Subject: A radio-controlled rover that pupils wire themselves

We make press-stud electronics kits for schools. We now want a radio-controlled toy rover whose working circuit pupils, aged eight and up, press together on top of it. We plan 50,000 a year. Factory cost should stay under 22 euros, without cells and handset.

It must work with the kits that schools already own: places on a 28 mm square grid, stud heads 3.9 mm across, 7.6 mm from layer to layer, 9 V. We need at least 60 places, and the parts for a first circuit that drives, steers, lights a headlamp and sounds a horn. Our present handset stays: 27.145 MHz, three selectable codes. We want 6 m of reach.

The rover runs indoors on smooth floors and carpet, at 0.25 m/s or more. It must turn on the spot between desks and pass over 6 mm door strips. Pupils standing round it should see how it drives, also from above.

With its circuit fitted it must stand in a cupboard space 330 mm long, 220 wide and 220 high, and weigh no more than 1.5 kg with cells. The cells must be a kind sold everywhere, and the supply must give 7 W at 9 V.

A hand pressing parts on puts up to 100 N on the top. A child may pull a wheel with 70 N. A jammed wheel or a wrongly built circuit must not overheat anything. EN 71 and EN 62115 apply, and the cells may be reached only with a tool.

We mould and assemble ourselves, and have a press shop and a toolroom. Around us are suppliers of castings, sheet metal, rubber, extrusions, turned and headed parts, gears, springs, plating and assembled circuit boards.

---

**What the carpet and the child ask**

Turning on the spot is the hardest drive case. At 1.5 kg (14.7 N), with an assumed grip of 0.8 on carpet, the tyres scrub sideways. With a wheelbase of 128 mm and a track of 153 mm, each side must push 0.8 × 14.7 × 128 / (2 × 153) = 4.9 N. On a 38 mm wheel radius that is 0.19 N·m per side.

The other cases are 100 N on the deck, 70 N outward on a wheel, and a stall.

**Four wheels under a wide deck**

| Choice | Taken | Rejected | Why it loses |
|---|---|---|---|
| Steering | each side driven by itself | steered front axle | cannot turn on the spot |
| Support | four wheels | two wheels and a castor | a hand over the missing front corner tips it |
| Motors | one per side | one per wheel | two more motors to pay for |
| Wheelbase | 128 mm | 170 mm | a turn needs 0.25 N·m and about 0.45 A per motor, far above its fuse's 0.35 A; 128 mm needs about 0.36 A |
| Cells | six AA | one 9 V block | about 0.5 Ah lasts under 40 minutes at 7 W |
| Deck pegs | moulded with the deck | riveted studs | 70 more pieces to rivet |

With about 14 mm of deck beyond the outer pegs, seven rows are the most that fit in 220 mm. Ten columns hold the first circuit and give 70 places on a deck of 279.4 × 195.6 mm. The six cells lie crosswise in one row at the bottom, between the two gear cases, with the motors above them.

**128 to 1 in a narrow side case**

The train is (40/8) × (44/8) × (64/44) × (64/20) = 128. One idler drives a compound gear toward each axle, so one motor turns both wheels of its side. At 10,000 rpm the wheels turn at 78 rpm, which is 0.31 m/s.

With 65% assumed for the train, the turn needs 0.19 / (128 × 0.65) = 2.3 mN·m at the motor. A 260-size brushed motor gives 1.8 rated and about 6.5 stalled, so short turns are within reach. Without the last 20:64 stage the ratio would be 40 and the turn would need 7.3 mN·m, more than the stall.

The stall puts 0.54 N·m on a side. If one wheel takes all of it, the tooth force is 0.54 / 0.0256 = 21 N. On a 20-tooth gear of module 0.8 and 4 mm shared face that is 21 / (4 × 0.8 × 0.32) = 21 MPa, a third of acetal's yield strength of about 65 MPa; a sudden reversal, at 1.5 A against 0.9, makes it 35 MPa.

The 40-tooth gear overlaps the large compound gears by 0.7 mm from the side. It is therefore only 2.4 mm wide and runs 1.6 mm behind them. Loose gears run on 2.5 mm steel pins, held at both ends. There are no ball bearings, because loads are small and the price is tight.

The wheel gear's tip radius is 26.4 mm, so the case bulges to radius 30 round each axle. That leaves 38 − 30 = 8 mm above the floor.

**A wheel that cannot be pulled off**

The axle has a collar behind its gear, and the gear's hub runs against the clear cover. A pull of 70 N passes from rim screw to axle, collar, gear hub and cover. The collar bears on about 10.8 mm² of acetal, so 6.5 MPa, a tenth of its yield strength. If one cover screw took it all, its thread in the ABS would see 70 / (π × 2.6 × 3.8) = 2.3 MPa, against some 20 in shear.

A 100 N press over one wheel bends the axle's outer hexagon 12 mm from the load: 1,200 N·mm / 12.4 mm³ = 97 MPa, safe for mild steel, which yields at about 250 MPa.

**Pressing circuits together, and taking the deck off**

Every socket holds a bow of 0.6 mm spring wire, whose jaws reach through two windows and grip a stud or peg. I estimate 5 N per jaw on a peg, to be tested.

The deck lies on the hull's roof. Four hexagonal posts locate it, and a lock on each turns to hold it. It can be lifted off and filled on a table. In the first circuit the driver then covers the two rear locks, so only the front pair can be turned to hold it. Lifted by the deck, the hull could then drop, so the rear pair must become catches that snap shut by themselves. Until then a safe lift is missed; their spring, their hold and a release in reach beside the driver have to be worked out.

**Power that pupils connect, and stalls they cause**

Cells and motors end at six of the eight studs on the tail, and six leads carry them up to the deck. The slide switch in the circuit is the only stop.

A 1.1 A resettable fuse guards the cells. Each motor has its own, which holds 0.35 A and trips by 0.7 A, below the 0.9 A stall. These sit on the tail board, where no wrong circuit can bypass them. Below 9 × 0.7 / 0.9 = 7 V a stall may not trip the motor's fuse; the motor's heat then has to be worked out. Straight across 9 V, though, a 0.5 W, 100 ohm block would take 9² / 100 = 0.81 W, so this resistor has no block of its own: it sits under the headlamp's hood, soldered into one leg of the lamp. There the lamp takes 3.2 V and leaves it 5.8² / 100 = 0.34 W. It is rated 1 W, to bear the 0.81 W if the lamp fails short; how warm the hood gets is to be tested. The 1 k blocks take only 9² / 1000 = 0.08 W. A reversed polar electrolytic can burst, so both are non-polar, which makes them 10 mm across and 20 mm high. Inside, each gear case and the battery have a plugged loom, laid in slotted ribs over the cells.

**Materials and processes at 50,000 a year**

| Pieces | Material | Process | What it asks of the shape |
|---|---|---|---|
| Lower hull, rear panel, gear cases, motor clamps, door, rims, deck locks, links, lead tabs, most block and module housings | ABS | injection moulding | thin, even walls (1.8 mm in the hulls), draft, rounded roots |
| Upper hull | clear ABS | injection moulding; polished mould | as the lower hull, with the sprue under the receiver |
| Covers, deck, horn housing | PC | injection moulding; polished moulds for covers and deck | no gate on a running face |
| Gears | acetal | injection moulding | thin webs, gates clear of the running faces |
| Tyres | TPE | injection moulding | loose core for the hollow |
| Motor pinions | brass C360 | turned, hobbed | 2 mm bore for a knurled shaft |
| Axles | steel C10C | cold-headed, tapped | diameters that fall away from the collar |
| Long pins | stainless 304 | cut from wire | plain |
| Studs, sockets, battery contacts | brass C260, nickel | headed, drawn, stamped | even thickness in sockets and contacts |
| Tags, link conductors | brass C260 | stamped | flat |
| Aerial, springs | spring steel | bent, coiled | round wire |
| Boards | FR4 | assembled outside | tall parts under one box |

Motors, switches, lamps, resistors, capacitors, sounder, plugs, short pins and screws are bought. One block tag serves every component, and receiver and driver share their bottom plate.

**Putting it together and opening it again**

1. Fit the contacts to the lower hull.
2. Build each gear case with motor, lamps, pins and loom on the bench, then screw it to the lower hull.
3. Stand the tail panel in its groove and plug in the looms.
4. Fit deck and locks to the upper hull, and close the hull with eight screws.
5. Load gears and axles from outside, then covers and wheels.
6. Load the cells, shut the door and press on the circuit.

Gears are reached by removing two wheels and one cover. For a motor, the hull is opened and its gear case comes off too. The battery door has a latch and a captive screw.

**Check against the brief**

| Target | Verdict |
|---|---|
| Kit grid, studs, layers; 60 places | met: 28, 3.9 and 7.6 mm; 70 places |
| 330 × 220 × 220 mm | met: about 293 × 196 × 190 over leads and aerial |
| 1.5 kg | to be weighed: I budgeted 1.1 kg, but the pieces add up to about 1.35 kg with alkaline cells, which leaves 0.15 kg for both end supports |
| 0.25 m/s | not shown under load: 0.31 at 10,000 rpm, but 0.25 needs 8,000, and the motors' speed on carpet and part-used cells has to be worked out |
| Turn on the spot | to be tested: at 1.5 kg on grippy carpet each motor draws about 0.36 A, just over its fuse's holding current; how long a warm fuse bears that must be worked out, and the tyres made less grippy if it is too short |
| 6 mm strips | met: 8 mm clear; lifting a front wheel over takes about 3.7 × 0.038 × 0.54 = 0.08 N·m, within the rated 0.15 |
| 9 V, 7 W | met at the cells' nominal 9 V: 0.78 A through a 1.1 A fuse; the voltage sags as they run down |
| 100 N on the deck | missed at the two outer columns of each end; to be tested in the outer rows, where the deck bends until it rests on the covers; not shown in the middle, where deck and roof span 70 mm between the gear cases and their stress is to be calculated |
| 70 N on a wheel | met in screws, axle and gear; the cover's arch and the tyre's hold on its rim are to be tested |
| Drive in sight, also from above | met from the side, through the clear covers; missed in part from above: the clear deck shows the wheels, and because a coloured roof would hide all gears, the upper hull is of clear ABS, which costs more; it shows the right-hand gears, but the first circuit hides most of the left-hand ones: its layout must free them, unless the buyer, still to be asked, is content with one side |
| Handset, 6 m reach | frequency and codes provided; reach to be tested |
| Jams and wrong circuits, EN 71, EN 62115 | in a wrong circuit the resistors stay within their ratings and the capacitors may be reversed; fuses and screwed door provided; a stall on run-down cells is open; the hood's warmth and the rest to be tested |
| 22 euros | not costed, which must be done before release; two motors, moulded pegs, plain pins and shared parts serve it |

The deck's ends are the weak spot. At an end peg, 100 N puts 190 MPa on one 8 × 2.8 mm ligament. Even three sharing see 63 MPa, about the yield strength of polycarbonate. The rover also tips there at about 14 N, and one column further in at about 25 N. The two outer columns at each end are best filled with the deck flat on a table. At each end the hull must get a full-width support that carries these columns and reaches down, below the end pegs, to 8 mm above the floor, to catch the tipping rover. Its strength and weight, and room for the covers to come off and the leads to pass, have to be worked out.

The mass overrun comes partly from 1.8 mm walls, which I keep because they carry the axles.

The model below doesn't have the end supports and the rear catches yet. Their design comes next, and both hold up release.

design.py (build123d, millimetres) builds the pieces and their assembly, and ends with product, the parts list, where each made piece names the folder of its shop programs. Its other words: bodies: what moves as one, the first standing still; joins: how the copies of a body hold; joints: a tree, each at 0 in the pose drawn; couples: gears, screws, belts and cables; rolls: how it runs on the floor; cables: drawn only; order: each copy with the way it comes from, and how far; show: about six seconds of the product at work; along: threaded on before the wire is fixed; carries: the load of its use; yearly: how many are made in a year; spec: the ratings, loads, sizes and flows of such a product; drives: what moves each axis. Part 1 of 3:

FILE: design.py
"""Radio-controlled with a press-stud circuit deck. The nose points to -x, the left side to -y."""

import math
from collections import defaultdict

from build123d import *


# ---------------------------------------------------------------- mouldings and screws
WALL, DRAFT = 1.8, 0.6
CORNER_R, ROOT_R = WALL / 2, 0.6  # radii of inside corners between walls, and at the roots of bosses and where room is short
SHUT_OFF = 3  # lean of the faces where a mould's halves shut on each other
SCREW, PILOT, SCREW_HOLE = 2.6, 2.05, 2.9  # tapping screw of hull, covers and locks
SMALL_SCREW, SMALL_PILOT, SMALL_HOLE = 2.2, 1.75, 2.5  # tapping screw of gear cases and motor clamps
POST_D, WELL_D, WELL_OUT, SPIGOT = 5.2, 5.6, 8.4, 1.5  # screw post, the well that holds the head, and the lip that centres them
LEAD_IN, SMALL_LEAD_IN = 0.5, 0.3  # chamfers on what must find its seat in assembly

# ---------------------------------------------------------------- deck
GRID, COLUMNS, ROWS = 28, 10, "ABCDEFG"
DECK_L, DECK_W, DECK_T, DECK_R, DECK_TOP = 279.4, 195.6, 2.8, 7, 92
OPENING_AF, PEG_H = 20, 3.5
LOCKS = [(x, y) for x in (-3 * GRID, 3 * GRID) for y in (-GRID / 2, GRID / 2)]
LOCK_AF, LOCK_STEM, LOCK_TURN = 19.6, 6, 30
LOCK_T, LOCK_CORNER_T = 2.7, 1.1  # the head is sunk in the deck's opening, and its corners stay under the blocks
LOCK_SEAT, LOCK_FOOT = DECK_TOP - 1.5, 84
LOCK_GRIP_D, LOCK_BAR, LOCK_GRIP_DEPTH = 16, 4.4, 1.2  # two finger wells with a bar between
WAVE_T, LOCK_WASHER_T, LOCK_WASHER_D = 0.5, 0.8, 10

# ---------------------------------------------------------------- hull, as (x, z) from the side
END, BELLY, ROOF = 133.5, 19, DECK_TOP - DECK_T
NOSE_SEAM, TAIL_SEAM_LOW, TAIL_SEAM_HIGH = 46, 35.6, 65
NOSE, BROW, NAPE, TAIL_TOP = (-END, 47.5), (-93, ROOF), (105, ROOF), (END, 66.5)
TAIL_FOOT, HEEL, TOE, CHIN = (END, 34.5), (120, BELLY), (-107, BELLY), (-128.5, 37)
OUTLINE = [(-END, NOSE_SEAM), CHIN, TOE, HEEL, TAIL_FOOT, TAIL_TOP, NAPE, BROW, NOSE]
CASE_IN, HULL_HALF, COVER_OUT = 35, 52, 76.5  # from the centre plane
BAND_W, BAND_H = 11.5, 0.8  # raised bands on the tail's two slopes
BANDS = [(BAND_W / 2, 1.5 * BAND_W), (2.5 * BAND_W, 3.5 * BAND_W)]
FRAME_X, FRAME_Y, FRAME_L, FRAME_W, FRAME_BAR = -113, 23.5, 32, 42, 2.2  # two raised frames on the nose
LUG_Y, LUG_Z, LUG_W, LUG_H, LUG_TIP = 25, 40.5, 6, 4, -134.8  # tow lugs
LABEL_X, LABEL_L, LABEL_W = 67, 16, 36
HULL_SCREWS = [(x, y) for x in (-88, -55, 55, 113) for y in (-28, 28)]
SPRUE_PAD, SPRUE_PAD_D = (0, -GRID / 2), 5  # takes the upper hull's sprue, in an opening of the deck under the receiver
GATE_RELIEF, GATE_RELIEF_DEPTH = (8, 4), 0.5  # a pocket in the roof clears the gate vestige of each gear case
HULL_JOINT = 70  # height at which posts and wells meet
CASE_SCREWS, CASE_PILOT_DEPTH = [(side * x, z) for side in (-1, 1) for x, z in ((29, 26), (72, 24), (104, 24))], 5.3
TONGUE_X, TONGUE_T, TONGUE_H = 129.8, 1.6, 1.4  # holds the rear panel in both hulls

# ---------------------------------------------------------------- rear panel
PANEL_T, PANEL_Z, PANEL_PITCH, PANEL_ROWS = 1.3, 50, 17.3, 20
PANEL_STUDS = {name: ((k % 4 - 1.5) * PANEL_PITCH, (0.5 - k // 4) * PANEL_ROWS) for k, name in enumerate(["L+", "R+", "spare+", "B+", "L-", "R-", "spare-", "B-"])}
PANEL_HOLE, PANEL_HOLE_D = (20, -1), 3.5
PANEL_FLANGE, PANEL_R, PANEL_RELIEF = 1.1, 0.6, 0.2  # the lower flange's radius is sunk by the relief, to clear the board
BOARD_T, TAIL_BOARD = 0.8, (64, 26.2)
PLUG_PITCH, HEADER_W, HEADER_H, PLUG_FOOT, PLUG_TOP, PLUG_KEY = 2, 5, 6.6, 1.8, 8.6, 0.6  # JST PH, top entry, surface-mounted
HEADER_Y, SIDE_WAYS, BATTERY_WAYS = 14.5, ["motor +", "motor -", "red +", "red -", "blue +", "blue -"], ["plus", "minus"]
COMB_X, COMB_Y, COMB_L, COMB_TOP, POWER_WIRE, LAMP_WIRE = 44, 12, 32, 45.5, 1.2, 0.9  # two slotted ribs on the bay's roof hold the wires

# ---------------------------------------------------------------- battery bay, for six IEC LR6 (AA) cells
CELL_D, CELL_L, CELL_NUB, CELL_PITCH, CELL_Z = 14.3, 50.3, 1.2, 15.7, 27.9
CELLS = [(k - 2.5) * CELL_PITCH for k in range(6)]
BAY_L, BAY_W, BAY_TOP, DIVIDER_T, DIVIDER_FOOT = 94, 57, 35.3, 1.0, 25.2
BAR_T, BAR_FOOT, RAMP = 1.1, 26.5, 30  # bars that hold the contacts; their feet and the contacts' lips are ramps for the cells
DOOR_L, DOOR_W, DOOR_T, DOOR_GAP = 97.4, 59.6, 1.6, 0.2
DOOR_TOP = BELLY + DOOR_T
DOOR_SCREW, EAR_D, EAR_TOP = (-53, 11.5), 8, 22.8
DOOR_SCREW_D, DOOR_PITCH, DOOR_SCREW_L, DOOR_THREAD_L, WAIST_D, EAR_T = 2.5, 0.45, 8, 3, 1.9, 1.5  # a captive M2.5 screw
INSERT_D, INSERT_L, INSERT_FOOT = 3.5, 4, EAR_TOP + DOOR_THREAD_L + 0.3  # the undone thread lies between ear and insert
DOOR_RIB_T, DOOR_RIB_Y, DOOR_RIB_TOP, CROSS_RIB_TOP, END_RIB_X, END_RIB_TOP, EAR_RIB_Y = 1.1, 26.6, 24.9, 24, -46, 23.3, 2.6  # ribs beside and between the cells
DOOR_TAB_Y, DOOR_TAB_W, DOOR_TAB_L = 17.5, 9, 4.7
LATCH_Y, LATCH_W, LATCH_X, FINGER_X, FINGER_W = -14, 9, -54.1, -57, 13
LATCH_CATCH, LATCH_TOP, LATCH_ROOT = DOOR_TOP + WALL + 0.25, BELLY + 15.2, -DOOR_L / 2 - 0.4
LATCH_BARB, LATCH_T, LATCH_TRAVEL = 0.85, 1.2, 1.9
CONTACT_T, CONTACT_H, CONTACT_GAP, CONTACT_SLOT = 0.4, 13.6, 1.8, 1.05
CONTACT_BACK, NEUTRAL = BAY_W / 2 - 0.15, 0.4  # the second is the k of its bends
NUB_D, NUB_H, DIMPLE_D, DIMPLE_H, DIMPLE_EDGE, DIMPLE_Y, LIP_ROOT = 3, 1.2, 0.8, 0.6, 1.8, 3, -4.2
TERMINAL_W, TERMINAL_TOP, TERMINAL_HOLE, LUG_TOP = 3, 13.5, 1.2, 12  # tabs of the end contacts and the links
TAB_ROOT, TAB_BEND = BAY_TOP + WALL - CELL_Z + 0.1, 45  # each tab is bent over the bay's roof
CONTACT_SIDES = [1 if k % 2 else -1 for k in range(len(CELLS))]  # where each cell's minus pole lies
SPRING_D, SPRING_WIRE, SPRING_FREE = 4.8, 0.5, 8
SPRING_L = 2 * (CONTACT_BACK - CONTACT_T) - NUB_H - CELL_L

# ---------------------------------------------------------------- gear train: 8:40, 8:44, 44:64, 20:64
FINE, COARSE, BACKLASH = 0.6, 0.8, 0.08
PINION_SHIFT, TIP_CUT = 0.4, 0.125  # in modules; the pinions' tips are cut back to keep a land
Z_PINION, Z_FIRST, Z_IDLER, Z_LARGE, Z_SMALL = 8, 40, 44, 64, 20
WHEEL_X, WHEEL_R = 64, 38
IDLER = (0, 39.5)
FIRST = (0, IDLER[1] + 21.1)
MOTOR = (0, FIRST[1] + 14.6)
AXLES = [(-WHEEL_X, WHEEL_R), (WHEEL_X, WHEEL_R)]


def compound_centre(axle):
    """Where the compound gear meshes with both the idler and that axle's gear."""
    a, b, c = COARSE * (Z_IDLER + Z_LARGE) / 2, COARSE * (Z_SMALL + Z_LARGE) / 2, math.dist(IDLER, axle)
    turn = math.atan2(axle[1] - IDLER[1], WHEEL_X) + math.acos((a * a + c * c - b * b) / (2 * a * c))
    return math.copysign(a * math.cos(turn), axle[0]), IDLER[1] + a * math.sin(turn)


COMPOUNDS = [compound_centre(axle) for axle in AXLES]
PLANE_1, PLANE_2, PLANE_3, FACE, FINE_FACE, WEB, END_PLAY = 38, 42, 47, 4, 2.4, 2, 0.25  # tooth planes from the centre plane
FIRST_TOP, COMPOUND_TOP, WHEEL_HUB = 46.6, 51.4, (45.6, 53.5)
GATE_R, GATE_TURN, GATE_PAD = 6.5, 30, 2  # a pad on the web of each loose gear takes the gate, where its vestige runs clear of the case
PINION_FROM, PINION_L, PINION_BORE = 37.4, 4.2, 2
PINION_D = FINE * (Z_PINION + 2 * (1 + PINION_SHIFT - TIP_CUT))
PIN_D, PIN_FOOT, LONG_PIN, SHORT_PIN, PIN_EDGE, PIN_SEAT, PIN_BORE, PIN_BOSS = 2.5, 34.4, 40.5, 20, 0.4, 2.46, 2.65, 5.2  # blind seats in case and cover trap each pin
BOSS_FOOT, CASE_RIB = 32, 28  # inner ends of the pin bosses, and of the axle bosses with their ribs
AXLE_FOOT, AXLE_END, JOURNAL_IN, JOURNAL_OUT, COLLAR_FROM, COLLAR_D = 32.5, 71, 5, 5.9, 44, 8
GEAR_AF, RIM_AF, HEX_FROM, HEX_PLAY = 6, 5, 64.5, 0.15  # the axle's two hexagons
AXLE_THREAD, AXLE_CORE, AXLE_TAP, AXLE_DRILL, AXLE_BOSS = 2.5, 2.05, 7.5, 9, 9.4
MOTOR_D, MOTOR_FLATS, MOTOR_L, MOTOR_SHAFT, MOTOR_KNURL, MOTOR_BOSS, MOTOR_HOLE = 24.2, 18.3, 26.9, 2, 2.06, 6.2, 8  # 260 size
MOTOR_BACK = CASE_IN - MOTOR_L
MOTOR_TAG, MOTOR_TAG_L, CLAMP_X, CLAMP_W, COLLAR_H = (6, -6.8), 3.5, 17.5, 9.6, 9
SIDE_LAMPS = {"red": [(121, 57), (31.5, 72.5)], "blue": [(-31.5, 72.5), (-119, 48)]}
LAMP_D, LAMP_SEAT, LAMP_LEAD = 5, 33, 4

# ---------------------------------------------------------------- clear covers and wheels
BULGE_R, ARCH_R, ARCH_FLOOR, COVER_INSET, COVER_BAND = 30, 43.4, 55.8, 0.5, 64
COVER_SCREWS = [(-115.3, 33.8), (-93.5, 80.5), (-16, 80.5), (16, 80.5), (106.5, 80.5), (114.7, 27.2)]
COVER_JOINT, CROSS_RIB_Z, RIB_T, COVER_BOSS_TOP = 58, 46.7, 1.3, 60
NEAR_POSTS, FAR_POSTS = COVER_SCREWS[2:4], COVER_SCREWS[:2] + COVER_SCREWS[4:]
COVER_DATUM = (0, NEAR_POSTS[0][1])  # the two near posts locate the cover; its far seats are slots that point here, as the mouldings shrink unlike
POST_FLOAT, PIN_FLOAT, SLOT_LEAD_IN = 0.8, 0.4, 0.2  # the slots are longer than wide by their float
COVER_WELL_D = 6  # leaves the screw's head room to follow its post
TRACK, TYRE_W, TYRE_WALL, LUG_PAIRS, LUG_SWEEP, LUG_MIDDLE = 153, 37, 2, 12, 0.7, 9
TYRE_CROWN = WHEEL_R - 1.5
BEAD_GRIP = 0.8  # the beads are stretched onto the rim
RIM_W, RIM_BORE, BEAD_R, RIM_LIP_R, RIM_STOP_R, BEAD_IN, BEAD_OUT = 33, 19, 21, 23.2, 25, 12, 14.9
RIM_WEB, SPOKES, SPOKE_W, HUB_R, MOCK_NUTS, MOCK_NUT_R = -3, 6, 7.5, 10, 10, 7
HUB_FOOT, SCREW_SEAT = COVER_BOSS_TOP + 0.6, AXLE_END + 1.6
SPOKE_TURNS = {"left": (40, 10), "right": (0, 22)}

# ---------------------------------------------------------------- press studs; heights are from the underside of a socket
LEVEL, TOP, PLATE, STRIP_T = 7.6, 6.3, 4.8, 0.3  # level pitch, top and underside of a face plate, conductor
STRIP_Z = PLATE - STRIP_T
BALL_D, BALL_H, NECK_D, FLANGE_D, SHANK_D, RIVET_HOLE, RIVET_D, RIVET_H = 3.9, 4, 3.2, 7.2, 2.4, 2.5, 3.4, 0.5
GRIP, SHORT_GRIP = TOP - STRIP_Z + STRIP_T, TOP - STRIP_Z
SOCKET_D, SOCKET_BORE, SOCKET_RIM, TOWER_HOLE = 10.4, 4.1, 2.6, 5
WINDOW_L, WINDOW_SILL, WINDOW_TOP = 2.4, 0.7, 1.45  # the spring's jaws reach through two windows into the bore
JAW_WIRE, JAW_GAP, JAW_TIP, JAW_R, JAW_SWEEP, JAW_CURL = 0.6, 3.4, 1, 1.3, 40, 1.1  # the spring in each socket
LINK_END, LINK_MID, LINK_W, STRIP_W = 13.4, 11.4, 8.6, 5.4
BLOCK_L, BLOCK_W, BLOCK_FOOT, BLOCK_WALL = 72, 23, 1.4, 1.2
BLOCK_R = BLOCK_WALL / 2  # inside corners
RADIAL, AXIAL, LEAD_D, LEAD_HOLE, LEAD_FOOT = 2.5, 9, 0.6, 0.9, 3.5  # the first two are half the lead pitches
TAG_T = 0.5
FACE_Z = STRIP_Z + TAG_T
TAG_EYE, TAG_W, TAG_REACH = 6, 3, GRID - RADIAL
SWITCH_Y, SWITCH_EAR, SWITCH_THROW, SWITCH_TOP = -6, 11, 3.5, 13.2
SWITCH_SWING = math.degrees(math.asin(-SWITCH_Y / TAG_REACH))
SWITCH_PIN = GRID - TAG_REACH * math.cos(math.radians(SWITCH_SWING))
HOOD_W, HOOD_L, HOOD_Y, HOOD_TOP, HEADLAMP_Z = 11, 14.2, 1.1, 18, 13.5
HOOD_RIBS, HOOD_RIB_PITCH, HOOD_RIB_L, HOOD_RIB_W, HOOD_RIB_H = 3, 3.6, 6, 2.2, 0.6
HORN_D, HORN_H, HORN_CUP, HORN_TOP = 12, 11, 14.8, 20.2
HORN_PITCH = 7.6  # the pins of a 12 mm buzzer; it is turned until they meet the two swung tags
HORN_SWING = math.degrees(math.acos((GRID ** 2 + TAG_REACH ** 2 - (HORN_PITCH / 2) ** 2) / (2 * GRID * TAG_REACH)))
HORN_PINS = [(side * (TAG_REACH * math.cos(math.radians(HORN_SWING)) - GRID), side * TAG_REACH * math.sin(math.radians(HORN_SWING))) for side in (-1, 1)]
MODULE_L, MODULE_W, MODULE_R, MODULE_FOOT, MODULE_TOP, MODULE_WALL = 72, 100, 7, BLOCK_FOOT, 6.8, 1.5
BOX_L, BOX_W, BOX_TOP, MODULE_BOARD = 35.4, 62.4, 22, (66, 94)
MODULE_PEGS = [(i * GRID, j * GRID) for i in (-1, 0, 1) for j in (1.5, 0.5, -0.5, -1.5)]
MODULE_STUDS = [(x, y) for x, y in MODULE_PEGS if x or abs(y) > GRID]
MODULE_CORNERS = [(x, y) for x, y in MODULE_PEGS if x and abs(y) > GRID]
CHANNEL, CHANNEL_STEP, CHANNEL_PINS, CHANNEL_TOP, KNOB_L, KNOB_W = (6.5, -20.5), 2, (-3.75, -1.25, 1.25, 3.75), 9.8, 4.4, 3.2
KNOB_FLANGE, PIN_ENDS = BOX_TOP - MODULE_WALL - 0.3, STRIP_Z - 0.7
AERIAL, AERIAL_D, AERIAL_RISE, AERIAL_R, AERIAL_LEAN, AERIAL_RUN = (-14.2, 27), 0.7, 17.5, 12, 33, 80.5
AERIAL_CURL, EYE_TURN, EYE_TAIL, BARB_L, BARB_SPLAY = 1.2, 188, 8, 14.9, 3  # the tip is turned back, and the foot is a barbed hairpin
AERIAL_SLOT = (2 * AERIAL_CURL + AERIAL_D + 0.2, 1, AERIAL[0] + AERIAL_CURL, AERIAL[1])
LEAD_PINCH = 0.25  # the tab's groove grips its lead
TAB_D, TAB_BASE_D, TAB_TAIL_W, TAB_REACH, LEAD_TAG_REACH, LEAD_WIRE, LEAD_Z = 14, 12.6, 8, 14.5, 7.5, 1.5, 4
TAB_PEGS, TAB_PEG_D = [(11.5, y) for y in (-2.3, 2.3)], 1.2  # shear joint of the ultrasonic weld
TAB_PEG_L, WELD_SHEAR = 1.2, 0.2  # the pegs are larger than their holes by what melts

SUB = Mode.SUBTRACT
UP = (Align.CENTER, Align.CENTER, Align.MIN)


# ================================================================ sketches and features
def polygon(points):
    """A face through (u, v) corners; a third number rounds that corner."""
    with BuildSketch() as sketch:
        area = sum(a[0] * b[1] - a[1] * b[0] for a, b in zip(points, points[1:] + points[:1]))
        Polygon(*[p[:2] for p in (points if area > 0 else points[::-1])], align=None)
        for p in points:
            if len(p) > 2:
                fillet(sketch.vertices().sort_by_distance((p[0], p[1], 0))[0], p[2])
    return sketch.sketch


def rectangle(x, y, length, width, radius=0, turn=0):
    with BuildSketch() as sketch:
        with Locations((x, y)):
            RectangleRounded(length, width, radius, turn) if radius else Rectangle(length, width, turn)
    return sketch.sketch


def slot(length, width, x=0, y=0):
    with BuildSketch() as sketch:
        with Locations((x, y)):
            SlotOverall(length, width)
    return sketch.sketch


def radial_slots(places, width, extra):
    """Slots, longer than wide by extra, that point to the cover's datum."""
    with BuildSketch() as sketch:
        for x, y in places:
            with Locations((x, y)):
                SlotCenterToCenter(extra, width, math.degrees(math.atan2(y - COVER_DATUM[1], x - COVER_DATUM[0])))
    return sketch.sketch


def hexagons(places, flats):
    with BuildSketch() as sketch:
        with Locations(*places):
            RegularPolygon(flats / 2, 6, major_radius=False)
    return sketch.sketch


def pad(sketch, start, end, draft=0, mode=Mode.ADD):
    """Extrudes a sketch from height start to end, narrowing by the draft."""
    solids = [Solid.extrude_taper(face, (0, 0, abs(end - start)), draft) if draft else Solid.extrude(face, (0, 0, abs(end - start))) for face in sketch.faces()]
    add([(s if end > start else s.mirror(Plane.XY)).moved(Pos(0, 0, start)) for s in solids], mode=mode)


def boss(places, root, tip, d, mode=Mode.ADD):
    """Drafted round bosses or cored holes, d across at the tip."""
    wide = d / 2 + abs(tip - root) * math.tan(math.radians(DRAFT))
    with Locations(*[(*p, min(root, tip)) for p in places]):
        Cone(*((wide, d / 2) if tip > root else (d / 2, wide)), abs(tip - root), align=UP, mode=mode)


def pilot_holes(places, mouth, end, d):
    """Cored holes for tapping screws, d across where the thread bites."""
    boss(places, mouth, end, d - 2 * (abs(end - mouth) - 3) * math.tan(math.radians(DRAFT)), SUB)


def rod(places, start, end, d, mode=Mode.ADD):
    with Locations(*[(*p, min(start, end)) for p in places]):
        Cylinder(d / 2, abs(end - start), align=UP, mode=mode)


def holes(places, start, end, d):
    rod(places, start, end, d, SUB)


def lead_in(part, places, z, d, size=LEAD_IN):
    """Chamfers the mouths of bores, or the ends of posts, that are about d across at height z."""
    rims = part.edges().filter_by(GeomType.CIRCLE).filter_by(lambda e: abs(2 * e.radius - d) < 0.7)
    chamfer(rims.filter_by(lambda e: any((e.arc_center - Vector(*p, z)).length < 0.01 for p in places)), size)


def edges_at(part, z):
    """The edges that lie flat at height z."""
    return part.edges().filter_by(lambda e: all(abs((e @ t).Z - z) < 0.001 for t in (0, 0.5, 1)))


def edges_round(part, places, z, d):
    """The edges at height z that lie inside circles of d about the places."""
    return edges_at(part, z).filter_by(lambda e: any((e @ 0.5 - Vector(*p, z)).length < d / 2 for p in places))


def lengthwise(sketch, x0, x1, mode=Mode.ADD):
    """Extrudes an end view (y, z) from x0 to x1."""
    extrude(Plane.YZ.offset(x0) * sketch, amount=x1 - x0, dir=(1, 0, 0), mode=mode)


def flare(u, z, width):
    """The section of a lead-in at the mouth of a groove, which lies at height z."""
    reach = width / 2 + LEAD_IN
    return polygon([(u - reach, z), (u, z - reach), (u + reach, z), (u, z + reach)])


def turn(points, mode=Mode.ADD):
    """Revolves (radius, z) corners about z."""
    revolve(Plane.XZ * polygon(points), Axis.Z, mode=mode)


def across(sketch, y0, y1, mode=Mode.ADD):
    """Extrudes a side view (x, z) from y0 to y1."""
    extrude(Plane.XZ.offset(-y0) * sketch, amount=abs(y1 - y0), dir=(0, math.copysign(1, y1 - y0), 0), mode=mode)


def wire(points, d, radius):
    """A bent lead."""
    with BuildPart() as part:
        with BuildLine() as path:
            FilletPolyline(*points, radius=radius)
        with BuildSketch(Plane(points[0], z_dir=Vector(points[1]) - Vector(points[0]))):
            Circle(d / 2)
        sweep(path=path.wire())
    return part.part


def hull_side(inset=0):
    with BuildSketch() as sketch:
        add(polygon(OUTLINE))
        if inset:
            offset(amount=-inset, kind=Kind.INTERSECTION)
    return sketch.sketch


def below_seams(nose, tail):
    """All of the side view under the seams at nose and tail."""
    return polygon([(-2 * END, -END), (2 * END, -END), (2 * END, tail), (0, tail), (0, nose), (-2 * END, nose)])


def hull_skin(tail_seam, mode):
    with BuildSketch() as sketch:
        add(hull_side())
        with BuildSketch(mode=SUB) as room:
            add(hull_side(WALL))
            fillet(room.vertices().filter_by_position(Axis.X, TOE[0], HEEL[0]), CORNER_R)
        add(below_seams(NOSE_SEAM, tail_seam), mode=mode)
    return sketch.sketch


def band(a, b, inset=0):
    """Side view of a raised band on the slope from a to b."""
    along = (Vector(b) - Vector(a)).normalized()
    out = Vector(along.Y, -along.X)
    a, b = Vector(a) - out * inset, Vector(b) - out * inset
    corners = [a + along - out * 0.4, a + along * 2.6 + out * BAND_H * 0.75, b - along * 2.6 + out * BAND_H * 0.75, b - along - out * 0.4]
    return polygon([(p.X, p.Y) for p in corners])


def teeth(module, count, shift=0):
    """Involute spur teeth, 20 degrees, with a tooth on +x."""
    pitch, pressure = module * count / 2, math.radians(20)
    base, tip, root = pitch * math.cos(pressure), pitch + module * (1 + shift - (TIP_CUT if shift else 0)), pitch - module * (1.25 - shift)
    involute = lambda r: math.sqrt(max((r / base) ** 2 - 1, 0)) - math.acos(min(base / r, 1))
    half = lambda r: (module * (math.pi / 2 + 2 * shift * math.tan(pressure)) - BACKLASH) / (2 * pitch) + involute(pitch) - involute(r)
    foot = max(base, root)
    flank = [foot, (foot + tip) / 2, tip]
    at = lambda k, r, side: (r * math.cos(2 * math.pi * k / count + side * half(r)), r * math.sin(2 * math.pi * k / count + side * half(r)))
    edges = []
    for k in range(count):
        for side in (-1, 1):
            edges.append(Edge.make_three_point_arc(*[at(k, r, side) for r in flank]))
            if root < foot:
                edges.append(Edge.make_line(at(k, root, side), at(k, foot, side)))
        edges.append(Edge.make_three_point_arc(at(k, tip, -1), at(k, tip, 0), at(k, tip, 1)))
        edges.append(Edge.make_three_point_arc(at(k, root, 1), at(k + 0.5, root, 0), at(k + 1, root, -1)))
    face = Face(Wire(edges))
    return face if face.normal_at().Z > 0 else -face


def ring_of(radius, count, start=0):
    return [(radius * math.cos(a), radius * math.sin(a)) for a in (math.radians(start + 360 * k / count) for k in range(count))]


# ================================================================ hull
def make_upper_hull():
    with BuildPart() as part:
        # screw posts, grooves for the gear walls and the rear panel
        boss(HULL_SCREWS, ROOF, HULL_JOINT, POST_D)
        for x, y in [(x, side * y) for x in (-54, 60) for y in (CASE_IN - 0.7, CASE_IN + WALL + 0.7) for side in (-1, 1)]:
            pad(rectangle(x, y, 56, 1.1), ROOF, ROOF - WALL - 2)
        for side in (-1, 1):
            lengthwise(flare(side * (CASE_IN + WALL / 2), ROOF - WALL - 2, WALL + 0.3), -END, END, SUB)
        pad(rectangle(TONGUE_X - TONGUE_T / 2 - 0.8, 0, 1.3, 2 * CASE_IN - 4), TAIL_SEAM_HIGH + 6, TAIL_SEAM_HIGH, DRAFT)
        pad(rectangle(TONGUE_X + TONGUE_T / 2 + 1.1, 0, 2, 2 * CASE_IN - 4), TAIL_SEAM_HIGH + 3, TAIL_SEAM_HIGH)
        across(flare(TONGUE_X, TAIL_SEAM_HIGH, TONGUE_T + 0.2), -CASE_IN, CASE_IN, SUB)
        across(hull_side(WALL / 2), -HULL_HALF, HULL_HALF, Mode.INTERSECT)
        across(hull_skin(TAIL_SEAM_HIGH, SUB), -HULL_HALF, HULL_HALF)
        fillet(edges_round(part, HULL_SCREWS, ROOF - WALL, POST_D + 1), ROOT_R)
        for x, y in HULL_SCREWS:
            pilot_holes([(x, y)], HULL_JOINT, (ROOF if x < NAPE[0] else ROOF - 7) - WALL - 0.5, PILOT)
        lead_in(part, HULL_SCREWS, HULL_JOINT, POST_D)
        lead_in(part, HULL_SCREWS, HULL_JOINT, PILOT, SMALL_LEAD_IN)
        # bands on the tail, frames on the nose
        for (inner, outer), side in [(b, side) for b in BANDS for side in (-1, 1)]:
            across(band(TAIL_TOP, NAPE), side * inner, side * outer)
        with BuildPart() as frames:
            for y in (-FRAME_Y, FRAME_Y):
                pad(rectangle(FRAME_X, y, FRAME_L, FRAME_W, 1), NOSE_SEAM, ROOF)
                pad(rectangle(FRAME_X, y, FRAME_L - 1.4 * FRAME_BAR, FRAME_W - 2 * FRAME_BAR), NOSE_SEAM, ROOF, mode=SUB)
            across(polygon([(x, z + lift) for (x, z), lift in ((NOSE, -0.5), (BROW, -0.5), (BROW, BAND_H), (NOSE, BAND_H))]), -HULL_HALF, HULL_HALF, Mode.INTERSECT)
        # hexagonal posts that locate the deck and carry its locks
        pad(hexagons(LOCKS, LOCK_AF), ROOF - 2.6, LOCK_SEAT)
        chamfer(part.edges().group_by(Axis.Z)[-1], SMALL_LEAD_IN)
        pad(hexagons(LOCKS, LOCK_AF - 2 * WALL), ROOF - 2.6, LOCK_SEAT - WALL, DRAFT, SUB)
        boss(LOCKS, LOCK_SEAT - WALL, LOCK_FOOT, LOCK_STEM + 3)
        fillet(edges_round(part, LOCKS, LOCK_SEAT - WALL, LOCK_STEM + 4), ROOT_R)
        boss(LOCKS, LOCK_FOOT, LOCK_SEAT, LOCK_STEM + 0.2, SUB)
        lead_in(part, LOCKS, LOCK_SEAT, LOCK_STEM + 0.2)
        # pad for the sprue, and room for the gates of the gear cases
        boss([SPRUE_PAD], ROOF, LOCK_SEAT, SPRUE_PAD_D)
        for side in (-1, 1):
            pad(rectangle(0, side * (CASE_IN + WALL / 2), *GATE_RELIEF, 1), ROOF - WALL, ROOF - WALL + GATE_RELIEF_DEPTH, 30, SUB)
    return part.part


def make_lower_hull():
    recess = rectangle(0, 0, DOOR_L + 2 * DOOR_GAP, DOOR_W + 2 * DOOR_GAP, 1)
    finger = slot(2 * FINGER_W, FINGER_W, FINGER_X + FINGER_W / 2, LATCH_Y)
    floor = BELLY + WALL
    with BuildPart() as part:
        # wells for the hull screws, lugs for the gear cases, groove for the rear panel
        boss(HULL_SCREWS, BELLY, HULL_JOINT + SPIGOT, WELL_OUT)
        for (x, z), side in [(p, side) for p in CASE_SCREWS for side in (-1, 1)]:
            pad(rectangle(x, side * (CASE_IN - 2), 4.6, 8), BELLY, z + 2.6, DRAFT)
        pad(rectangle(TONGUE_X - TONGUE_T / 2 - 0.8, 0, 1.3, 2 * CASE_IN - 4), TAIL_SEAM_LOW - 8, TAIL_SEAM_LOW, DRAFT)
        pad(rectangle(TONGUE_X + TONGUE_T / 2 + 1.1, 0, 2, 2 * CASE_IN - 4), TAIL_SEAM_LOW - 3, TAIL_SEAM_LOW)
        across(flare(TONGUE_X, TAIL_SEAM_LOW, TONGUE_T + 0.2), -CASE_IN, CASE_IN, SUB)
        across(hull_side(WALL / 2), -CASE_IN, CASE_IN, Mode.INTERSECT)
        across(hull_skin(TAIL_SEAM_LOW, Mode.INTERSECT), -CASE_IN, CASE_IN)
        fillet(edges_round(part, HULL_SCREWS, floor, WELL_OUT + 2), ROOT_R)
        for (inner, outer), side in [(b, side) for b in BANDS for side in (-1, 1)]:
            across(band(HEEL, TAIL_FOOT), side * inner, side * min(outer, CASE_IN))
        for y in (-LUG_Y, LUG_Y):
            root = CHIN[0] - 1.2
            with BuildSketch(Plane.YZ.offset(root + 0.8)):
                with Locations((y, LUG_Z)):
                    Rectangle(LUG_W, LUG_H)
            extrude(amount=LUG_TIP - root - 0.8, taper=3)
        # battery bay, with the seat of the door
        pad(rectangle(0, 0, BAY_L + 2 * WALL, BAY_W + 2 * WALL, 2), floor, BAY_TOP + WALL, DRAFT)
        pad(rectangle(0, 0, DOOR_L + 2 * WALL + 0.4, DOOR_W + 2 * WALL + 0.4, 2), floor, DOOR_TOP + WALL)
        pad(slot(2 * FINGER_W + 2 * WALL, FINGER_W + 2 * WALL, FINGER_X + FINGER_W / 2, LATCH_Y), floor, DOOR_TOP + WALL)
        boss([DOOR_SCREW], floor, EAR_TOP + WALL, EAR_D + 0.4 + 2 * WALL)
        boss([DOOR_SCREW], EAR_TOP + WALL, INSERT_FOOT + INSERT_L, 2 * INSERT_D)
        pad(rectangle(DOOR_SCREW[0] + EAR_D / 2, DOOR_SCREW[1], EAR_D / 2, EAR_D - 2), EAR_TOP, INSERT_FOOT + INSERT_L - 0.5, DRAFT)
        pad(rectangle(0, 0, BAY_L, BAY_W, ROOT_R + 0.2), DOOR_TOP, BAY_TOP, DRAFT, SUB)
        fillet(edges_at(part, BAY_TOP), ROOT_R)
        pad(recess, BELLY, DOOR_TOP, mode=SUB)
        pad(finger, BELLY, DOOR_TOP, mode=SUB)
        pad(rectangle(DOOR_SCREW[0] + EAR_D / 2, DOOR_SCREW[1], EAR_D, EAR_D + 0.4), BELLY, DOOR_TOP, mode=SUB)
        boss([DOOR_SCREW], BELLY, EAR_TOP, EAR_D + 0.4, SUB)
        pad(rectangle(DOOR_SCREW[0] + EAR_D / 2, DOOR_SCREW[1], EAR_D, 2 * EAR_RIB_Y + DOOR_RIB_T + 0.6), DOOR_TOP, EAR_TOP, mode=SUB)
        holes([DOOR_SCREW], EAR_TOP, INSERT_FOOT, DOOR_SCREW_D + 0.5)
        holes([DOOR_SCREW], INSERT_FOOT, INSERT_FOOT + INSERT_L, INSERT_D)
        lead_in(part, [DOOR_SCREW], EAR_TOP, DOOR_SCREW_D + 0.5, SMALL_LEAD_IN)
        lead_in(part, [DOOR_SCREW], INSERT_FOOT + INSERT_L, INSERT_D, SMALL_LEAD_IN)
        edge = DOOR_L / 2 + DOOR_GAP
        pad(rectangle((LATCH_X - edge) / 2, LATCH_Y, -LATCH_X - edge, LATCH_W + 1), BELLY, DOOR_TOP + WALL, mode=SUB)
        for y in (-DOOR_TAB_Y, DOOR_TAB_Y):
            pad(rectangle(edge + DOOR_TAB_L / 2, y, DOOR_TAB_L, DOOR_TAB_W + 0.6), DOOR_TOP - 0.2, DOOR_TOP + WALL + 1, mode=SUB)
            pad(rectangle(edge - 1.5, y, 3, DOOR_TAB_W + 0.6), DOOR_TOP, DOOR_TOP + 1.6, mode=SUB)
        # dividers; a cross bar at one end of each holds the edges of the contacts
        bar_y, slope = CONTACT_BACK - CONTACT_SLOT - BAR_T / 2, math.tan(math.radians(RAMP))
        with BuildPart():
            for k in range(7):
                x = (k - 3) * CELL_PITCH
                if 0 < k < 6:
                    pad(rectangle(x, bar_y if k % 2 else -bar_y, 6.8, BAR_T), BAY_TOP + 0.5, BAR_FOOT, DRAFT)
                else:
                    for y in (-bar_y, bar_y):
                        pad(rectangle(x - math.copysign(1.4, x), y, 4, BAR_T), BAY_TOP + 0.5, BAR_FOOT, DRAFT)
            toe = bar_y + 0.15
            lengthwise(polygon([(-toe, BAR_FOOT), (toe, BAR_FOOT), (toe - 1, BAR_FOOT + 1 / slope), (1 - toe, BAR_FOOT + 1 / slope)]), -BAY_L, BAY_L, SUB)
        for k in range(1, 6):
            pad(rectangle((k - 3) * CELL_PITCH, 1.5 if k % 2 else -1.5, DIVIDER_T + 0.25, BAY_W - 1.5), BAY_TOP + 0.5, DIVIDER_FOOT, DRAFT)
        # for each contact a slot for its tab, and a sloped seat that sinks its lip
        lip, mouth = CELL_Z + LIP_ROOT, DOOR_W / 2 + DOOR_GAP - 0.1
        for x, side, cells in [(CELLS[0], 1, 1), (CELLS[-1], 1, 1), *[(x + CELL_PITCH / 2, side, 2) for x, side in zip(CELLS[:-1], CONTACT_SIDES)]]:
            pad(rectangle(x, side * (CONTACT_BACK - 0.6), TERMINAL_W + 0.6, 1.2), BAY_TOP - 1, BAY_TOP + WALL, mode=SUB)
            seat, half = [(CONTACT_BACK, DOOR_TOP), (mouth, DOOR_TOP), (mouth, lip - (mouth - CONTACT_BACK) / slope + 0.1), (CONTACT_BACK, lip + 0.1)], (cells * CELL_PITCH - CONTACT_GAP) / 2 + 0.2
            lengthwise(polygon([(side * y, z) for y, z in seat]), x - half, x + half, SUB)
        # combs for the wires
        for x, slots in ((-COMB_X, (-COMB_Y, COMB_Y)), (COMB_X, (-COMB_Y, 0, COMB_Y))):
            pad(rectangle(x, 0, RIB_T, COMB_L), BAY_TOP + WALL, COMB_TOP, DRAFT)
            for y in slots:
                pad(rectangle(x, y, 2 * RIB_T, POWER_WIRE + 0.15), COMB_TOP, BAY_TOP + WALL + 1, DRAFT, SUB)
                lengthwise(flare(y, COMB_TOP, POWER_WIRE), x - RIB_T, x + RIB_T, SUB)
        # screw holes and the recess for the label
        boss(HULL_SCREWS, BELLY, HULL_JOINT - WALL, WELL_D, SUB)
        holes(HULL_SCREWS, HULL_JOINT - WALL, HULL_JOINT, SCREW_HOLE)
        holes(HULL_SCREWS, HULL_JOINT, HULL_JOINT + SPIGOT, POST_D + 0.3)
        lead_in(part, HULL_SCREWS, HULL_JOINT + SPIGOT, POST_D + 0.3)
        for side in (-1, 1):
            with BuildSketch(Plane.XZ.offset(side * CASE_IN)):
                with Locations(*CASE_SCREWS):
                    Circle(SMALL_PILOT / 2)
            extrude(amount=-side * CASE_PILOT_DEPTH, mode=SUB)
        chamfer(part.edges().filter_by(GeomType.CIRCLE).filter_by(lambda e: e.is_closed and abs(abs(e.arc_center.Y) - CASE_IN) < 0.01), SMALL_LEAD_IN)
        pad(rectangle(LABEL_X, 0, LABEL_L, LABEL_W, 1), BELLY, BELLY + 0.3, mode=SUB)
    return part.part


def make_battery_door():
    x, y = DOOR_SCREW
    front, catch, top, root = LATCH_X + 0.1, LATCH_CATCH, LATCH_TOP, LATCH_ROOT
    with BuildPart() as part:
        pad(rectangle(0, 0, DOOR_L, DOOR_W, 0.8), BELLY, DOOR_TOP)
        # ribs that carry the cells in a fall
        for side in (-1, 1):
            pad(rectangle(0, side * DOOR_RIB_Y, DOOR_RIB_T - 2 * END_RIB_X - 0.3, DOOR_RIB_T), DOOR_TOP, DOOR_RIB_TOP, 1)
            pad(rectangle((x + 2 + END_RIB_X) / 2, y + side * EAR_RIB_Y, END_RIB_X - x - 2, DOOR_RIB_T), DOOR_TOP, EAR_TOP - 0.1)
        for rib_x, rib_top in [(END_RIB_X, END_RIB_TOP), *[(cell + CELL_PITCH / 2, CROSS_RIB_TOP) for cell in CELLS[:-1]]]:
            pad(rectangle(rib_x, 0, DOOR_RIB_T, 2 * DOOR_RIB_Y), DOOR_TOP, rib_top, 1)
        # ear; the screw's threaded tip is wound through its tapped hole once, and can't be pulled back
        pad(rectangle(x + EAR_D / 2, y, EAR_D, EAR_D), BELLY, DOOR_TOP)
        boss([DOOR_SCREW], DOOR_TOP, EAR_TOP, EAR_D - 0.1)
        rod([DOOR_SCREW], BELLY, DOOR_TOP, EAR_D)
        holes([DOOR_SCREW], BELLY, EAR_TOP - EAR_T, POST_D + 0.1)
        holes([DOOR_SCREW], BELLY, EAR_TOP, DOOR_SCREW_D)
        for tab_y in (-DOOR_TAB_Y, DOOR_TAB_Y):
            pad(rectangle(DOOR_L / 2 + DOOR_TAB_L / 2 - 0.75, tab_y, DOOR_TAB_L + 1.5, DOOR_TAB_W), DOOR_TOP, DOOR_TOP + 1.3)
        # U-shaped spring latch with its barb; its legs meet before they are overbent, and its sides lean for the mould's blade
        inner, outer, bend = root - LATCH_T, root - LATCH_T - LATCH_TRAVEL, 0.7
        with BuildPart():
            across(polygon([(-DOOR_L / 2, BELLY), (-DOOR_L / 2, DOOR_TOP - 0.1), (root, DOOR_TOP - 0.1), (root - 0.15, top, bend + LATCH_T), (outer - LATCH_T + 0.25, top, bend + LATCH_T), (outer - LATCH_T + 0.1, catch + 3.3),
                            (front - LATCH_BARB, catch + 0.3), (front - LATCH_BARB, catch), (front, catch), (front + 0.05, BELLY),
                            (outer, BELLY), (outer + 0.25, top - LATCH_T, bend), (inner - 0.15, top - LATCH_T, bend), (inner, BELLY)]), LATCH_Y - LATCH_W / 2, LATCH_Y + LATCH_W / 2)
            pad(rectangle(front, LATCH_Y, 20, LATCH_W), BELLY, top + 1, SHUT_OFF, Mode.INTERSECT)
    return part.part


def make_rear_panel():
    """z points out of the tail."""
    low, high, half = TAIL_SEAM_LOW - PANEL_Z, TAIL_SEAM_HIGH - PANEL_Z, CASE_IN - 0.1
    tongue = TONGUE_X - END
    shoulder = tongue + TONGUE_T / 2
    with BuildPart() as part:
        pad(rectangle(0, (low + high) / 2, 2 * half, high - low), -PANEL_T, 0)
        for edge, way in ((low, -1), (high, 1)):
            pad(rectangle(0, edge - way * PANEL_FLANGE / 2, 2 * half, PANEL_FLANGE), -PANEL_T, shoulder)
            pad(rectangle(0, edge + way * (TONGUE_H - PANEL_FLANGE) / 2, 2 * half - 6, TONGUE_H + PANEL_FLANGE), shoulder, tongue - TONGUE_T / 2 + 0.1)
        root, sunk = low + PANEL_FLANGE, PANEL_RELIEF - PANEL_T
        lengthwise(polygon([(root, -PANEL_T), (root, sunk), (root + 1, sunk), (root + 1.5, -PANEL_T)]), -half, half, SUB)
        corners = [(root, sunk), (high - PANEL_FLANGE, -PANEL_T), (low, shoulder), (high, shoulder)]
        fillet([part.edges().sort_by_distance((0, y, z))[0] for y, z in corners], PANEL_R)
        holes(PANEL_STUDS.values(), -PANEL_T, 0, RIVET_HOLE)
        holes([PANEL_HOLE], -PANEL_T, 0, PANEL_HOLE_D)
    return part.part


def make_tail_board():
    """Fuses, suppression capacitors, lamp resistors and headers, all surface-mounted and facing forward; its back lies flat on the panel"""
    with BuildPart() as part:
        pad(rectangle(0, 0, *TAIL_BOARD, 1), 0, BOARD_T)
        holes(PANEL_STUDS.values(), 0, BOARD_T, RIVET_HOLE)
    return part.part


def contact_forms(cells, nub):
    """The embosses of a contact, as (x, y, top diameter, height): a dimple at each edge, and the nub for a plus pole, on +x (1), -x (-1) or none."""
    edge = (cells * CELL_PITCH - CONTACT_GAP) / 2 - DIMPLE_EDGE
    return [(x, DIMPLE_Y, DIMPLE_D, DIMPLE_H) for x in (-edge, edge)] + ([(nub * (cells - 1) * CELL_PITCH / 2, 0, NUB_D, NUB_H)] if nub else [])


def contact_outline(cells):
    x, y, w = (cells * CELL_PITCH - CONTACT_GAP) / 2, CONTACT_H / 2, TERMINAL_W / 2
    top = TERMINAL_TOP if cells == 1 else LUG_TOP
    return [(-x, -y, 1), (x, -y, 1), (x, y, 1), (w, y, 0.3), (w, top, 1), (-w, top, 1), (-w, y, 0.3), (-x, y, 1)]


def bend_axis(y):
    return Axis((0, y, -CONTACT_T), (-math.copysign(1, y), 0, 0))


def allowance(angle):
    return math.radians(angle) * (1 + NEUTRAL) * CONTACT_T


def bent_back(sheet, y, width, angle):
    """Bends what lies beyond y away from the cells."""
    sense = math.copysign(1, y)
    root = Plane((0, y, CONTACT_T / 2), (1, 0, 0), (0, sense, 0))
    with BuildPart() as part:
        add(sheet.split(root, Keep.BOTTOM))
        revolve(root * rectangle(0, 0, width, CONTACT_T), bend_axis(y), angle)
        add(sheet.split(root.offset(allowance(angle))).moved(Pos(0, -sense * allowance(angle), 0)).rotate(bend_axis(y), angle))
    return part.part


def contact_blank(cells, nub):
    """As stamped, with the lip that leads a cell in."""
    with BuildPart() as part:
        pad(polygon(contact_outline(cells)), 0, CONTACT_T)
        for x, y, d, h in contact_forms(cells, nub):
            for z, mode in ((CONTACT_T, Mode.ADD), (0, SUB)):
                with Locations((x, y, z)):
                    Cone(d / 2 + h, d / 2, h, align=UP, mode=mode)
        if cells == 1:
            holes([(0, TERMINAL_TOP - TERMINAL_W / 2)], 0, CONTACT_T, TERMINAL_HOLE)
    return bent_back(part.part, LIP_ROOT, cells * CELL_PITCH - CONTACT_GAP, RAMP)


def contact(cells, nub):
    return bent_back(contact_blank(cells, nub), TAB_ROOT, TERMINAL_W, TAB_BEND)


def make_right_link_contact():
    return contact(2, 1)


def make_left_link_contact():
    return contact(2, -1)


def make_plus_contact():
    return contact(1, 1)


def make_minus_contact():
    return contact(1, 0)


def make_cell_spring():
    with BuildPart() as part:
        rod([(0, 0)], 0, SPRING_L, SPRING_D)
        holes([(0, 0)], 0, SPRING_L, SPRING_D - 2 * SPRING_WIRE)
    return part.part


def make_cell():
    r, shoulder = CELL_D / 2, CELL_L - CELL_NUB
    with BuildPart() as part:
        turn([(0, 0), (r - 0.4, 0), (r, 0.5), (r, shoulder - 0.5), (r - 0.4, shoulder), (2.55, shoulder), (2.55, CELL_L), (0, CELL_L)])
    return part.part

# ================================================================ gear cases and covers: x as the rover's, y up, z outward
def case_side(inset=0):
    """The hull's side view with the bulges under the wheel gears."""
    with BuildSketch() as sketch:
        add(hull_side(inset))
        with Locations(*AXLES):
            Circle(BULGE_R - inset)
        fillet(sketch.vertices().filter_by(lambda v: abs(v.Y - BELLY - inset) < 0.01 and abs(abs(v.X) - WHEEL_X) < BULGE_R), 1 + inset)
    return sketch.sketch


def motor_section(grow=0, at=(0, 0)):
    with BuildSketch() as sketch:
        with Locations(at):
            Circle(MOTOR_D / 2 + grow)
            Rectangle(2 * MOTOR_D, MOTOR_FLATS + 2 * grow, mode=Mode.INTERSECT)
    return sketch.sketch


def make_left_gear_case():
    face, lamps = CASE_IN + WALL, SIDE_LAMPS["red"] + SIDE_LAMPS["blue"]
    clamp_posts = [(x, MOTOR[1]) for x in (-CLAMP_X, CLAMP_X)]
    with BuildPart() as part:
        # rim, up to the upper hull's edges, and wall
        pad(case_side(), CASE_IN, HULL_HALF, DRAFT)
        pad(case_side(WALL - 0.3), HULL_HALF, face, DRAFT, SUB)
        pad(below_seams(NOSE_SEAM - 0.05, TAIL_SEAM_HIGH - 0.05), CASE_IN, HULL_HALF, DRAFT, Mode.INTERSECT)
        fillet(edges_at(part, face).filter_by(lambda e: (e @ 0.5).Y < WHEEL_R or abs((e @ 0.5).X) > HEEL[0]), CORNER_R)
        pad(case_side(WALL + 0.1), CASE_IN, face)
        pad(band(HEEL, TAIL_FOOT), CASE_IN, BANDS[1][1], DRAFT)
        # posts for the cover, bosses for pins and axles
        boss(COVER_SCREWS, face, COVER_JOINT, POST_D)
        pilot_holes(COVER_SCREWS, COVER_JOINT, COVER_JOINT - 9, PILOT)
        boss(COVER_SCREWS, CASE_IN, COVER_JOINT - 9 - WALL, 2.8, SUB)
        boss([FIRST], face, PLANE_1 - END_PLAY, PIN_BOSS)
        boss([IDLER, *COMPOUNDS], face, PLANE_2 - END_PLAY, PIN_BOSS)
        boss([FIRST, IDLER, *COMPOUNDS], CASE_IN, BOSS_FOOT, PIN_BOSS)
        holes([FIRST, IDLER, *COMPOUNDS], PIN_FOOT, PLANE_2, PIN_SEAT)
        boss(AXLES, face, COLLAR_FROM - END_PLAY, JOURNAL_IN + 3.2)
        fillet(edges_round(part, [*COVER_SCREWS, FIRST, IDLER, *COMPOUNDS, *AXLES], face, AXLE_BOSS), ROOT_R)
        boss(AXLES, CASE_IN, CASE_RIB, JOURNAL_IN + 3.2)
        for x, y in AXLES:  # ribs that take a knock on the wheel to belly and roof
            low, high = BELLY + WALL + 0.1, ROOF - WALL - 3
            pad(rectangle(x, (low + high) / 2, RIB_T, high - low), CASE_IN, CASE_RIB, DRAFT)
            fillet(edges_at(part, CASE_IN).filter_by(lambda e: abs((e @ 0.5).X - x) < AXLE_BOSS / 2 and low + 1 < (e @ 0.5).Y < high - 1), ROOT_R)
        boss(AXLES, CASE_RIB, COLLAR_FROM, JOURNAL_IN + 0.2, SUB)
        lead_in(part, COVER_SCREWS, COVER_JOINT, POST_D)
        lead_in(part, COVER_SCREWS, COVER_JOINT, PILOT, SMALL_LEAD_IN)
        lead_in(part, [FIRST], PLANE_1 - END_PLAY, PIN_SEAT, SMALL_LEAD_IN)
        lead_in(part, [IDLER, *COMPOUNDS], PLANE_2 - END_PLAY, PIN_SEAT, SMALL_LEAD_IN)
        lead_in(part, AXLES, COLLAR_FROM - END_PLAY, JOURNAL_IN + 0.2, SMALL_LEAD_IN)
        # motor collar and the posts of its clamp
        pad(motor_section(1.5, MOTOR), CASE_IN, CASE_IN - COLLAR_H, DRAFT)
        pad(motor_section(0.15, MOTOR), CASE_IN - COLLAR_H, CASE_IN, DRAFT, SUB)
        fillet(edges_round(part, [MOTOR], CASE_IN, MOTOR_D + 4).filter_by(lambda e: e.length < 2 * MOTOR_D), ROOT_R)
        pad(motor_section(0.15 + LEAD_IN, MOTOR), CASE_IN - COLLAR_H, CASE_IN - COLLAR_H + 2 * LEAD_IN, 30, SUB)
        boss(clamp_posts, CASE_IN, MOTOR_BACK + 0.1, 2 * SMALL_SCREW)
        for x, y in clamp_posts:
            pad(rectangle(x - math.copysign(3.2, x), y, 3, 1.3), CASE_IN, CASE_IN - COLLAR_H + 1, DRAFT)
        pilot_holes(clamp_posts, MOTOR_BACK, MOTOR_BACK + 8, SMALL_PILOT)
        holes([MOTOR], CASE_IN, face, MOTOR_HOLE)
        lead_in(part, clamp_posts, MOTOR_BACK + 0.1, SMALL_PILOT, SMALL_LEAD_IN)
        lead_in(part, [MOTOR], CASE_IN, MOTOR_HOLE)
        # lamp seats, each with a key for the flat at the lamp's cathode, and screw holes
        boss(lamps, CASE_IN, LAMP_SEAT, LAMP_D + 2.6)
        holes(lamps, LAMP_SEAT, face, LAMP_D + 0.1)
        lead_in(part, lamps, LAMP_SEAT, LAMP_D + 0.1, SMALL_LEAD_IN / 2)
        for x, y in lamps:
            pad(rectangle(x, y - LAMP_D / 2 - 0.75, 2.4, 1), LAMP_SEAT, LAMP_SEAT - 1)
        holes(CASE_SCREWS, CASE_IN, face, SMALL_HOLE)
    return part.part


def make_right_gear_case():
    with BuildPart() as part:
        add(make_left_gear_case())
        mirror(about=Plane.YZ, mode=Mode.REPLACE)
    return part.part


def cover_body(inset):
    """The cover as a solid, or with an inset the room inside it."""
    with BuildPart() as part:
        pad(hull_side(COVER_INSET + inset), HULL_HALF, COVER_OUT - inset, 1)
        with BuildPart(mode=SUB) as arches:
            boss(AXLES, COVER_OUT, ARCH_FLOOR - inset, 2 * (ARCH_R + inset))
            fillet(edges_at(arches, ARCH_FLOOR - inset), CORNER_R + inset)  # keeps the wall even round the arch's floor
        boss(AXLES, HULL_HALF, ARCH_FLOOR - inset, 2 * (BULGE_R - 0.2 - inset))
    return part.part


def cover_room():
    """The room inside the cover, rounded wherever two walls meet."""
    with BuildPart() as part:
        add(cover_body(WALL))
        upright = part.edges().filter_by(lambda e: abs((e @ 1 - e @ 0).Z) > (COVER_OUT - ARCH_FLOOR) / 2)
        bulges = edges_at(part, ARCH_FLOOR - WALL).filter_by(lambda e: (e @ 0.5).Y < BELLY)
        fillet(edges_at(part, COVER_OUT - WALL) + upright + bulges, CORNER_R)
    return part.part


def make_left_cover():
    inside = COVER_OUT - WALL
    with BuildPart() as part:
        add(cover_body(0))
        add(cover_room(), mode=SUB)
        for slope in ((HEEL, TAIL_FOOT), (TAIL_TOP, NAPE)):
            pad(band(*slope, COVER_INSET), HULL_HALF, COVER_BAND, 1)
        # screw wells, tied to the wall
        boss(COVER_SCREWS, inside + 0.5, COVER_JOINT - SPIGOT, WELL_OUT)
        fillet(edges_round(part, NEAR_POSTS, inside, WELL_OUT + 1), ROOT_R)
        for x, y in NEAR_POSTS:
            pad(rectangle(x, y + 5.4, RIB_T, 3.4), inside + 0.5, COVER_JOINT, DRAFT)
        x, y = COVER_SCREWS[5]
        pad(rectangle(x, y - 5.2, RIB_T, 3), inside + 0.5, COVER_JOINT, DRAFT)
        # tubes for the long pins, and their ribs
        boss([FIRST], inside, FIRST_TOP + END_PLAY, PIN_BOSS)
        boss([IDLER], inside, PLANE_2 + FACE + END_PLAY, PIN_BOSS)
        pad(rectangle(0, (FIRST[1] + IDLER[1]) / 2, RIB_T + 0.2, FIRST[1] - IDLER[1]), inside, COVER_JOINT - 4, DRAFT)
        pad(rectangle(0, CROSS_RIB_Z, 20, RIB_T + 0.3), inside, COVER_JOINT - 2, DRAFT)
        boss([(0, CROSS_RIB_Z)], inside, COVER_JOINT - 4.5, 3.4)
        fillet(edges_round(part, [FIRST, IDLER], inside, 28), ROOT_R)
        pad(rectangle(0, CROSS_RIB_Z, 2 * (WHEEL_X - ARCH_R), RIB_T + 0.1), inside, COVER_BAND, DRAFT)
        # bosses in the wheel arches
        boss(COMPOUNDS, ARCH_FLOOR - WALL, COMPOUND_TOP + END_PLAY, PIN_BOSS + PIN_FLOAT)
        boss(AXLES, ARCH_FLOOR, COVER_BOSS_TOP, AXLE_BOSS)
        rod(AXLES, WHEEL_HUB[1] + END_PLAY, ARCH_FLOOR - WALL, AXLE_BOSS)
        boss([FIRST, IDLER], PLANE_2, PIN_FOOT + LONG_PIN + END_PLAY, PIN_BORE, SUB)
        holes([FIRST, IDLER], PLANE_2, COVER_OUT, PIN_D - 0.7)
        pad(radial_slots(COMPOUNDS, PIN_BORE, PIN_FLOAT), PLANE_2, PIN_FOOT + SHORT_PIN + END_PLAY, mode=SUB)  # the teeth press each pin across its slot
        holes(AXLES, HULL_HALF, COVER_BOSS_TOP, JOURNAL_OUT + 0.2)
        boss(COVER_SCREWS, COVER_OUT, COVER_JOINT + WALL, COVER_WELL_D, SUB)
        for d, start, end in ((SCREW_HOLE, COVER_JOINT, COVER_JOINT + WALL), (POST_D + 0.3, COVER_JOINT - SPIGOT, COVER_JOINT)):
            holes(NEAR_POSTS, start, end, d)
            pad(radial_slots(FAR_POSTS, d, POST_FLOAT), start, end, mode=SUB)
        # lead-ins for the pins, axles and posts, which the cover finds in one move
        lead_in(part, [FIRST], FIRST_TOP + END_PLAY, PIN_BORE + 0.6)
        lead_in(part, [IDLER], PLANE_2 + FACE + END_PLAY, PIN_BORE + 0.6)
        chamfer(edges_round(part, COMPOUNDS, COMPOUND_TOP + END_PLAY, PIN_BOSS), LEAD_IN)
        lead_in(part, AXLES, WHEEL_HUB[1] + END_PLAY, JOURNAL_OUT + 0.2)
        lead_in(part, NEAR_POSTS, COVER_JOINT - SPIGOT, POST_D + 0.3)
        chamfer(edges_round(part, FAR_POSTS, COVER_JOINT - SPIGOT, POST_D + POST_FLOAT + 0.4), SLOT_LEAD_IN)
    return part.part


def make_right_cover():
    with BuildPart() as part:
        add(make_left_cover())
        mirror(about=Plane.YZ, mode=Mode.REPLACE)
    return part.part


# ================================================================ drive; z runs outward from the centre plane
def make_motor():
    with BuildPart() as part:
        pad(motor_section(), MOTOR_BACK, CASE_IN)
        fillet(part.edges().group_by(Axis.Z)[-1], 0.8)
        rod([(0, 0)], MOTOR_BACK - 2, CASE_IN + 1.6, MOTOR_BOSS)
        for side in (-1, 1):
            pad(rectangle(side * MOTOR_TAG[0], MOTOR_TAG[1], 2, 0.4), MOTOR_BACK, MOTOR_BACK - MOTOR_TAG_L)
        holes([(0, 0)], MOTOR_BACK - 1, CASE_IN + 1.6, MOTOR_SHAFT + 0.06)
    return part.part


def make_motor_shaft():
    with BuildPart() as part:
        rod([(0, 0)], PINION_FROM, PINION_FROM + PINION_L - 0.8, MOTOR_KNURL)
        rod([(0, 0)], MOTOR_BACK - 0.9, PINION_FROM + PINION_L + 0.2, MOTOR_SHAFT)
        chamfer(part.edges().group_by(Axis.Z)[-1], 0.2)
    return part.part


def make_motor_clamp():
    with BuildPart() as part:
        pad(slot(2 * CLAMP_X + CLAMP_W - 2, CLAMP_W), MOTOR_BACK - WALL, MOTOR_BACK)
        holes([(0, 0)], 0, MOTOR_BACK, MOTOR_BOSS + 0.2)
        holes([(-CLAMP_X, 0), (CLAMP_X, 0)], 0, MOTOR_BACK, SMALL_HOLE)
        lead_in(part, [(0, 0)], MOTOR_BACK, MOTOR_BOSS + 0.2, SMALL_LEAD_IN)
    return part.part


def make_pinion():
    with BuildPart() as part:
        pad(teeth(FINE, Z_PINION, PINION_SHIFT), 0, PINION_L)
        holes([(0, 0)], 0, PINION_L, PINION_BORE)
    return part.part
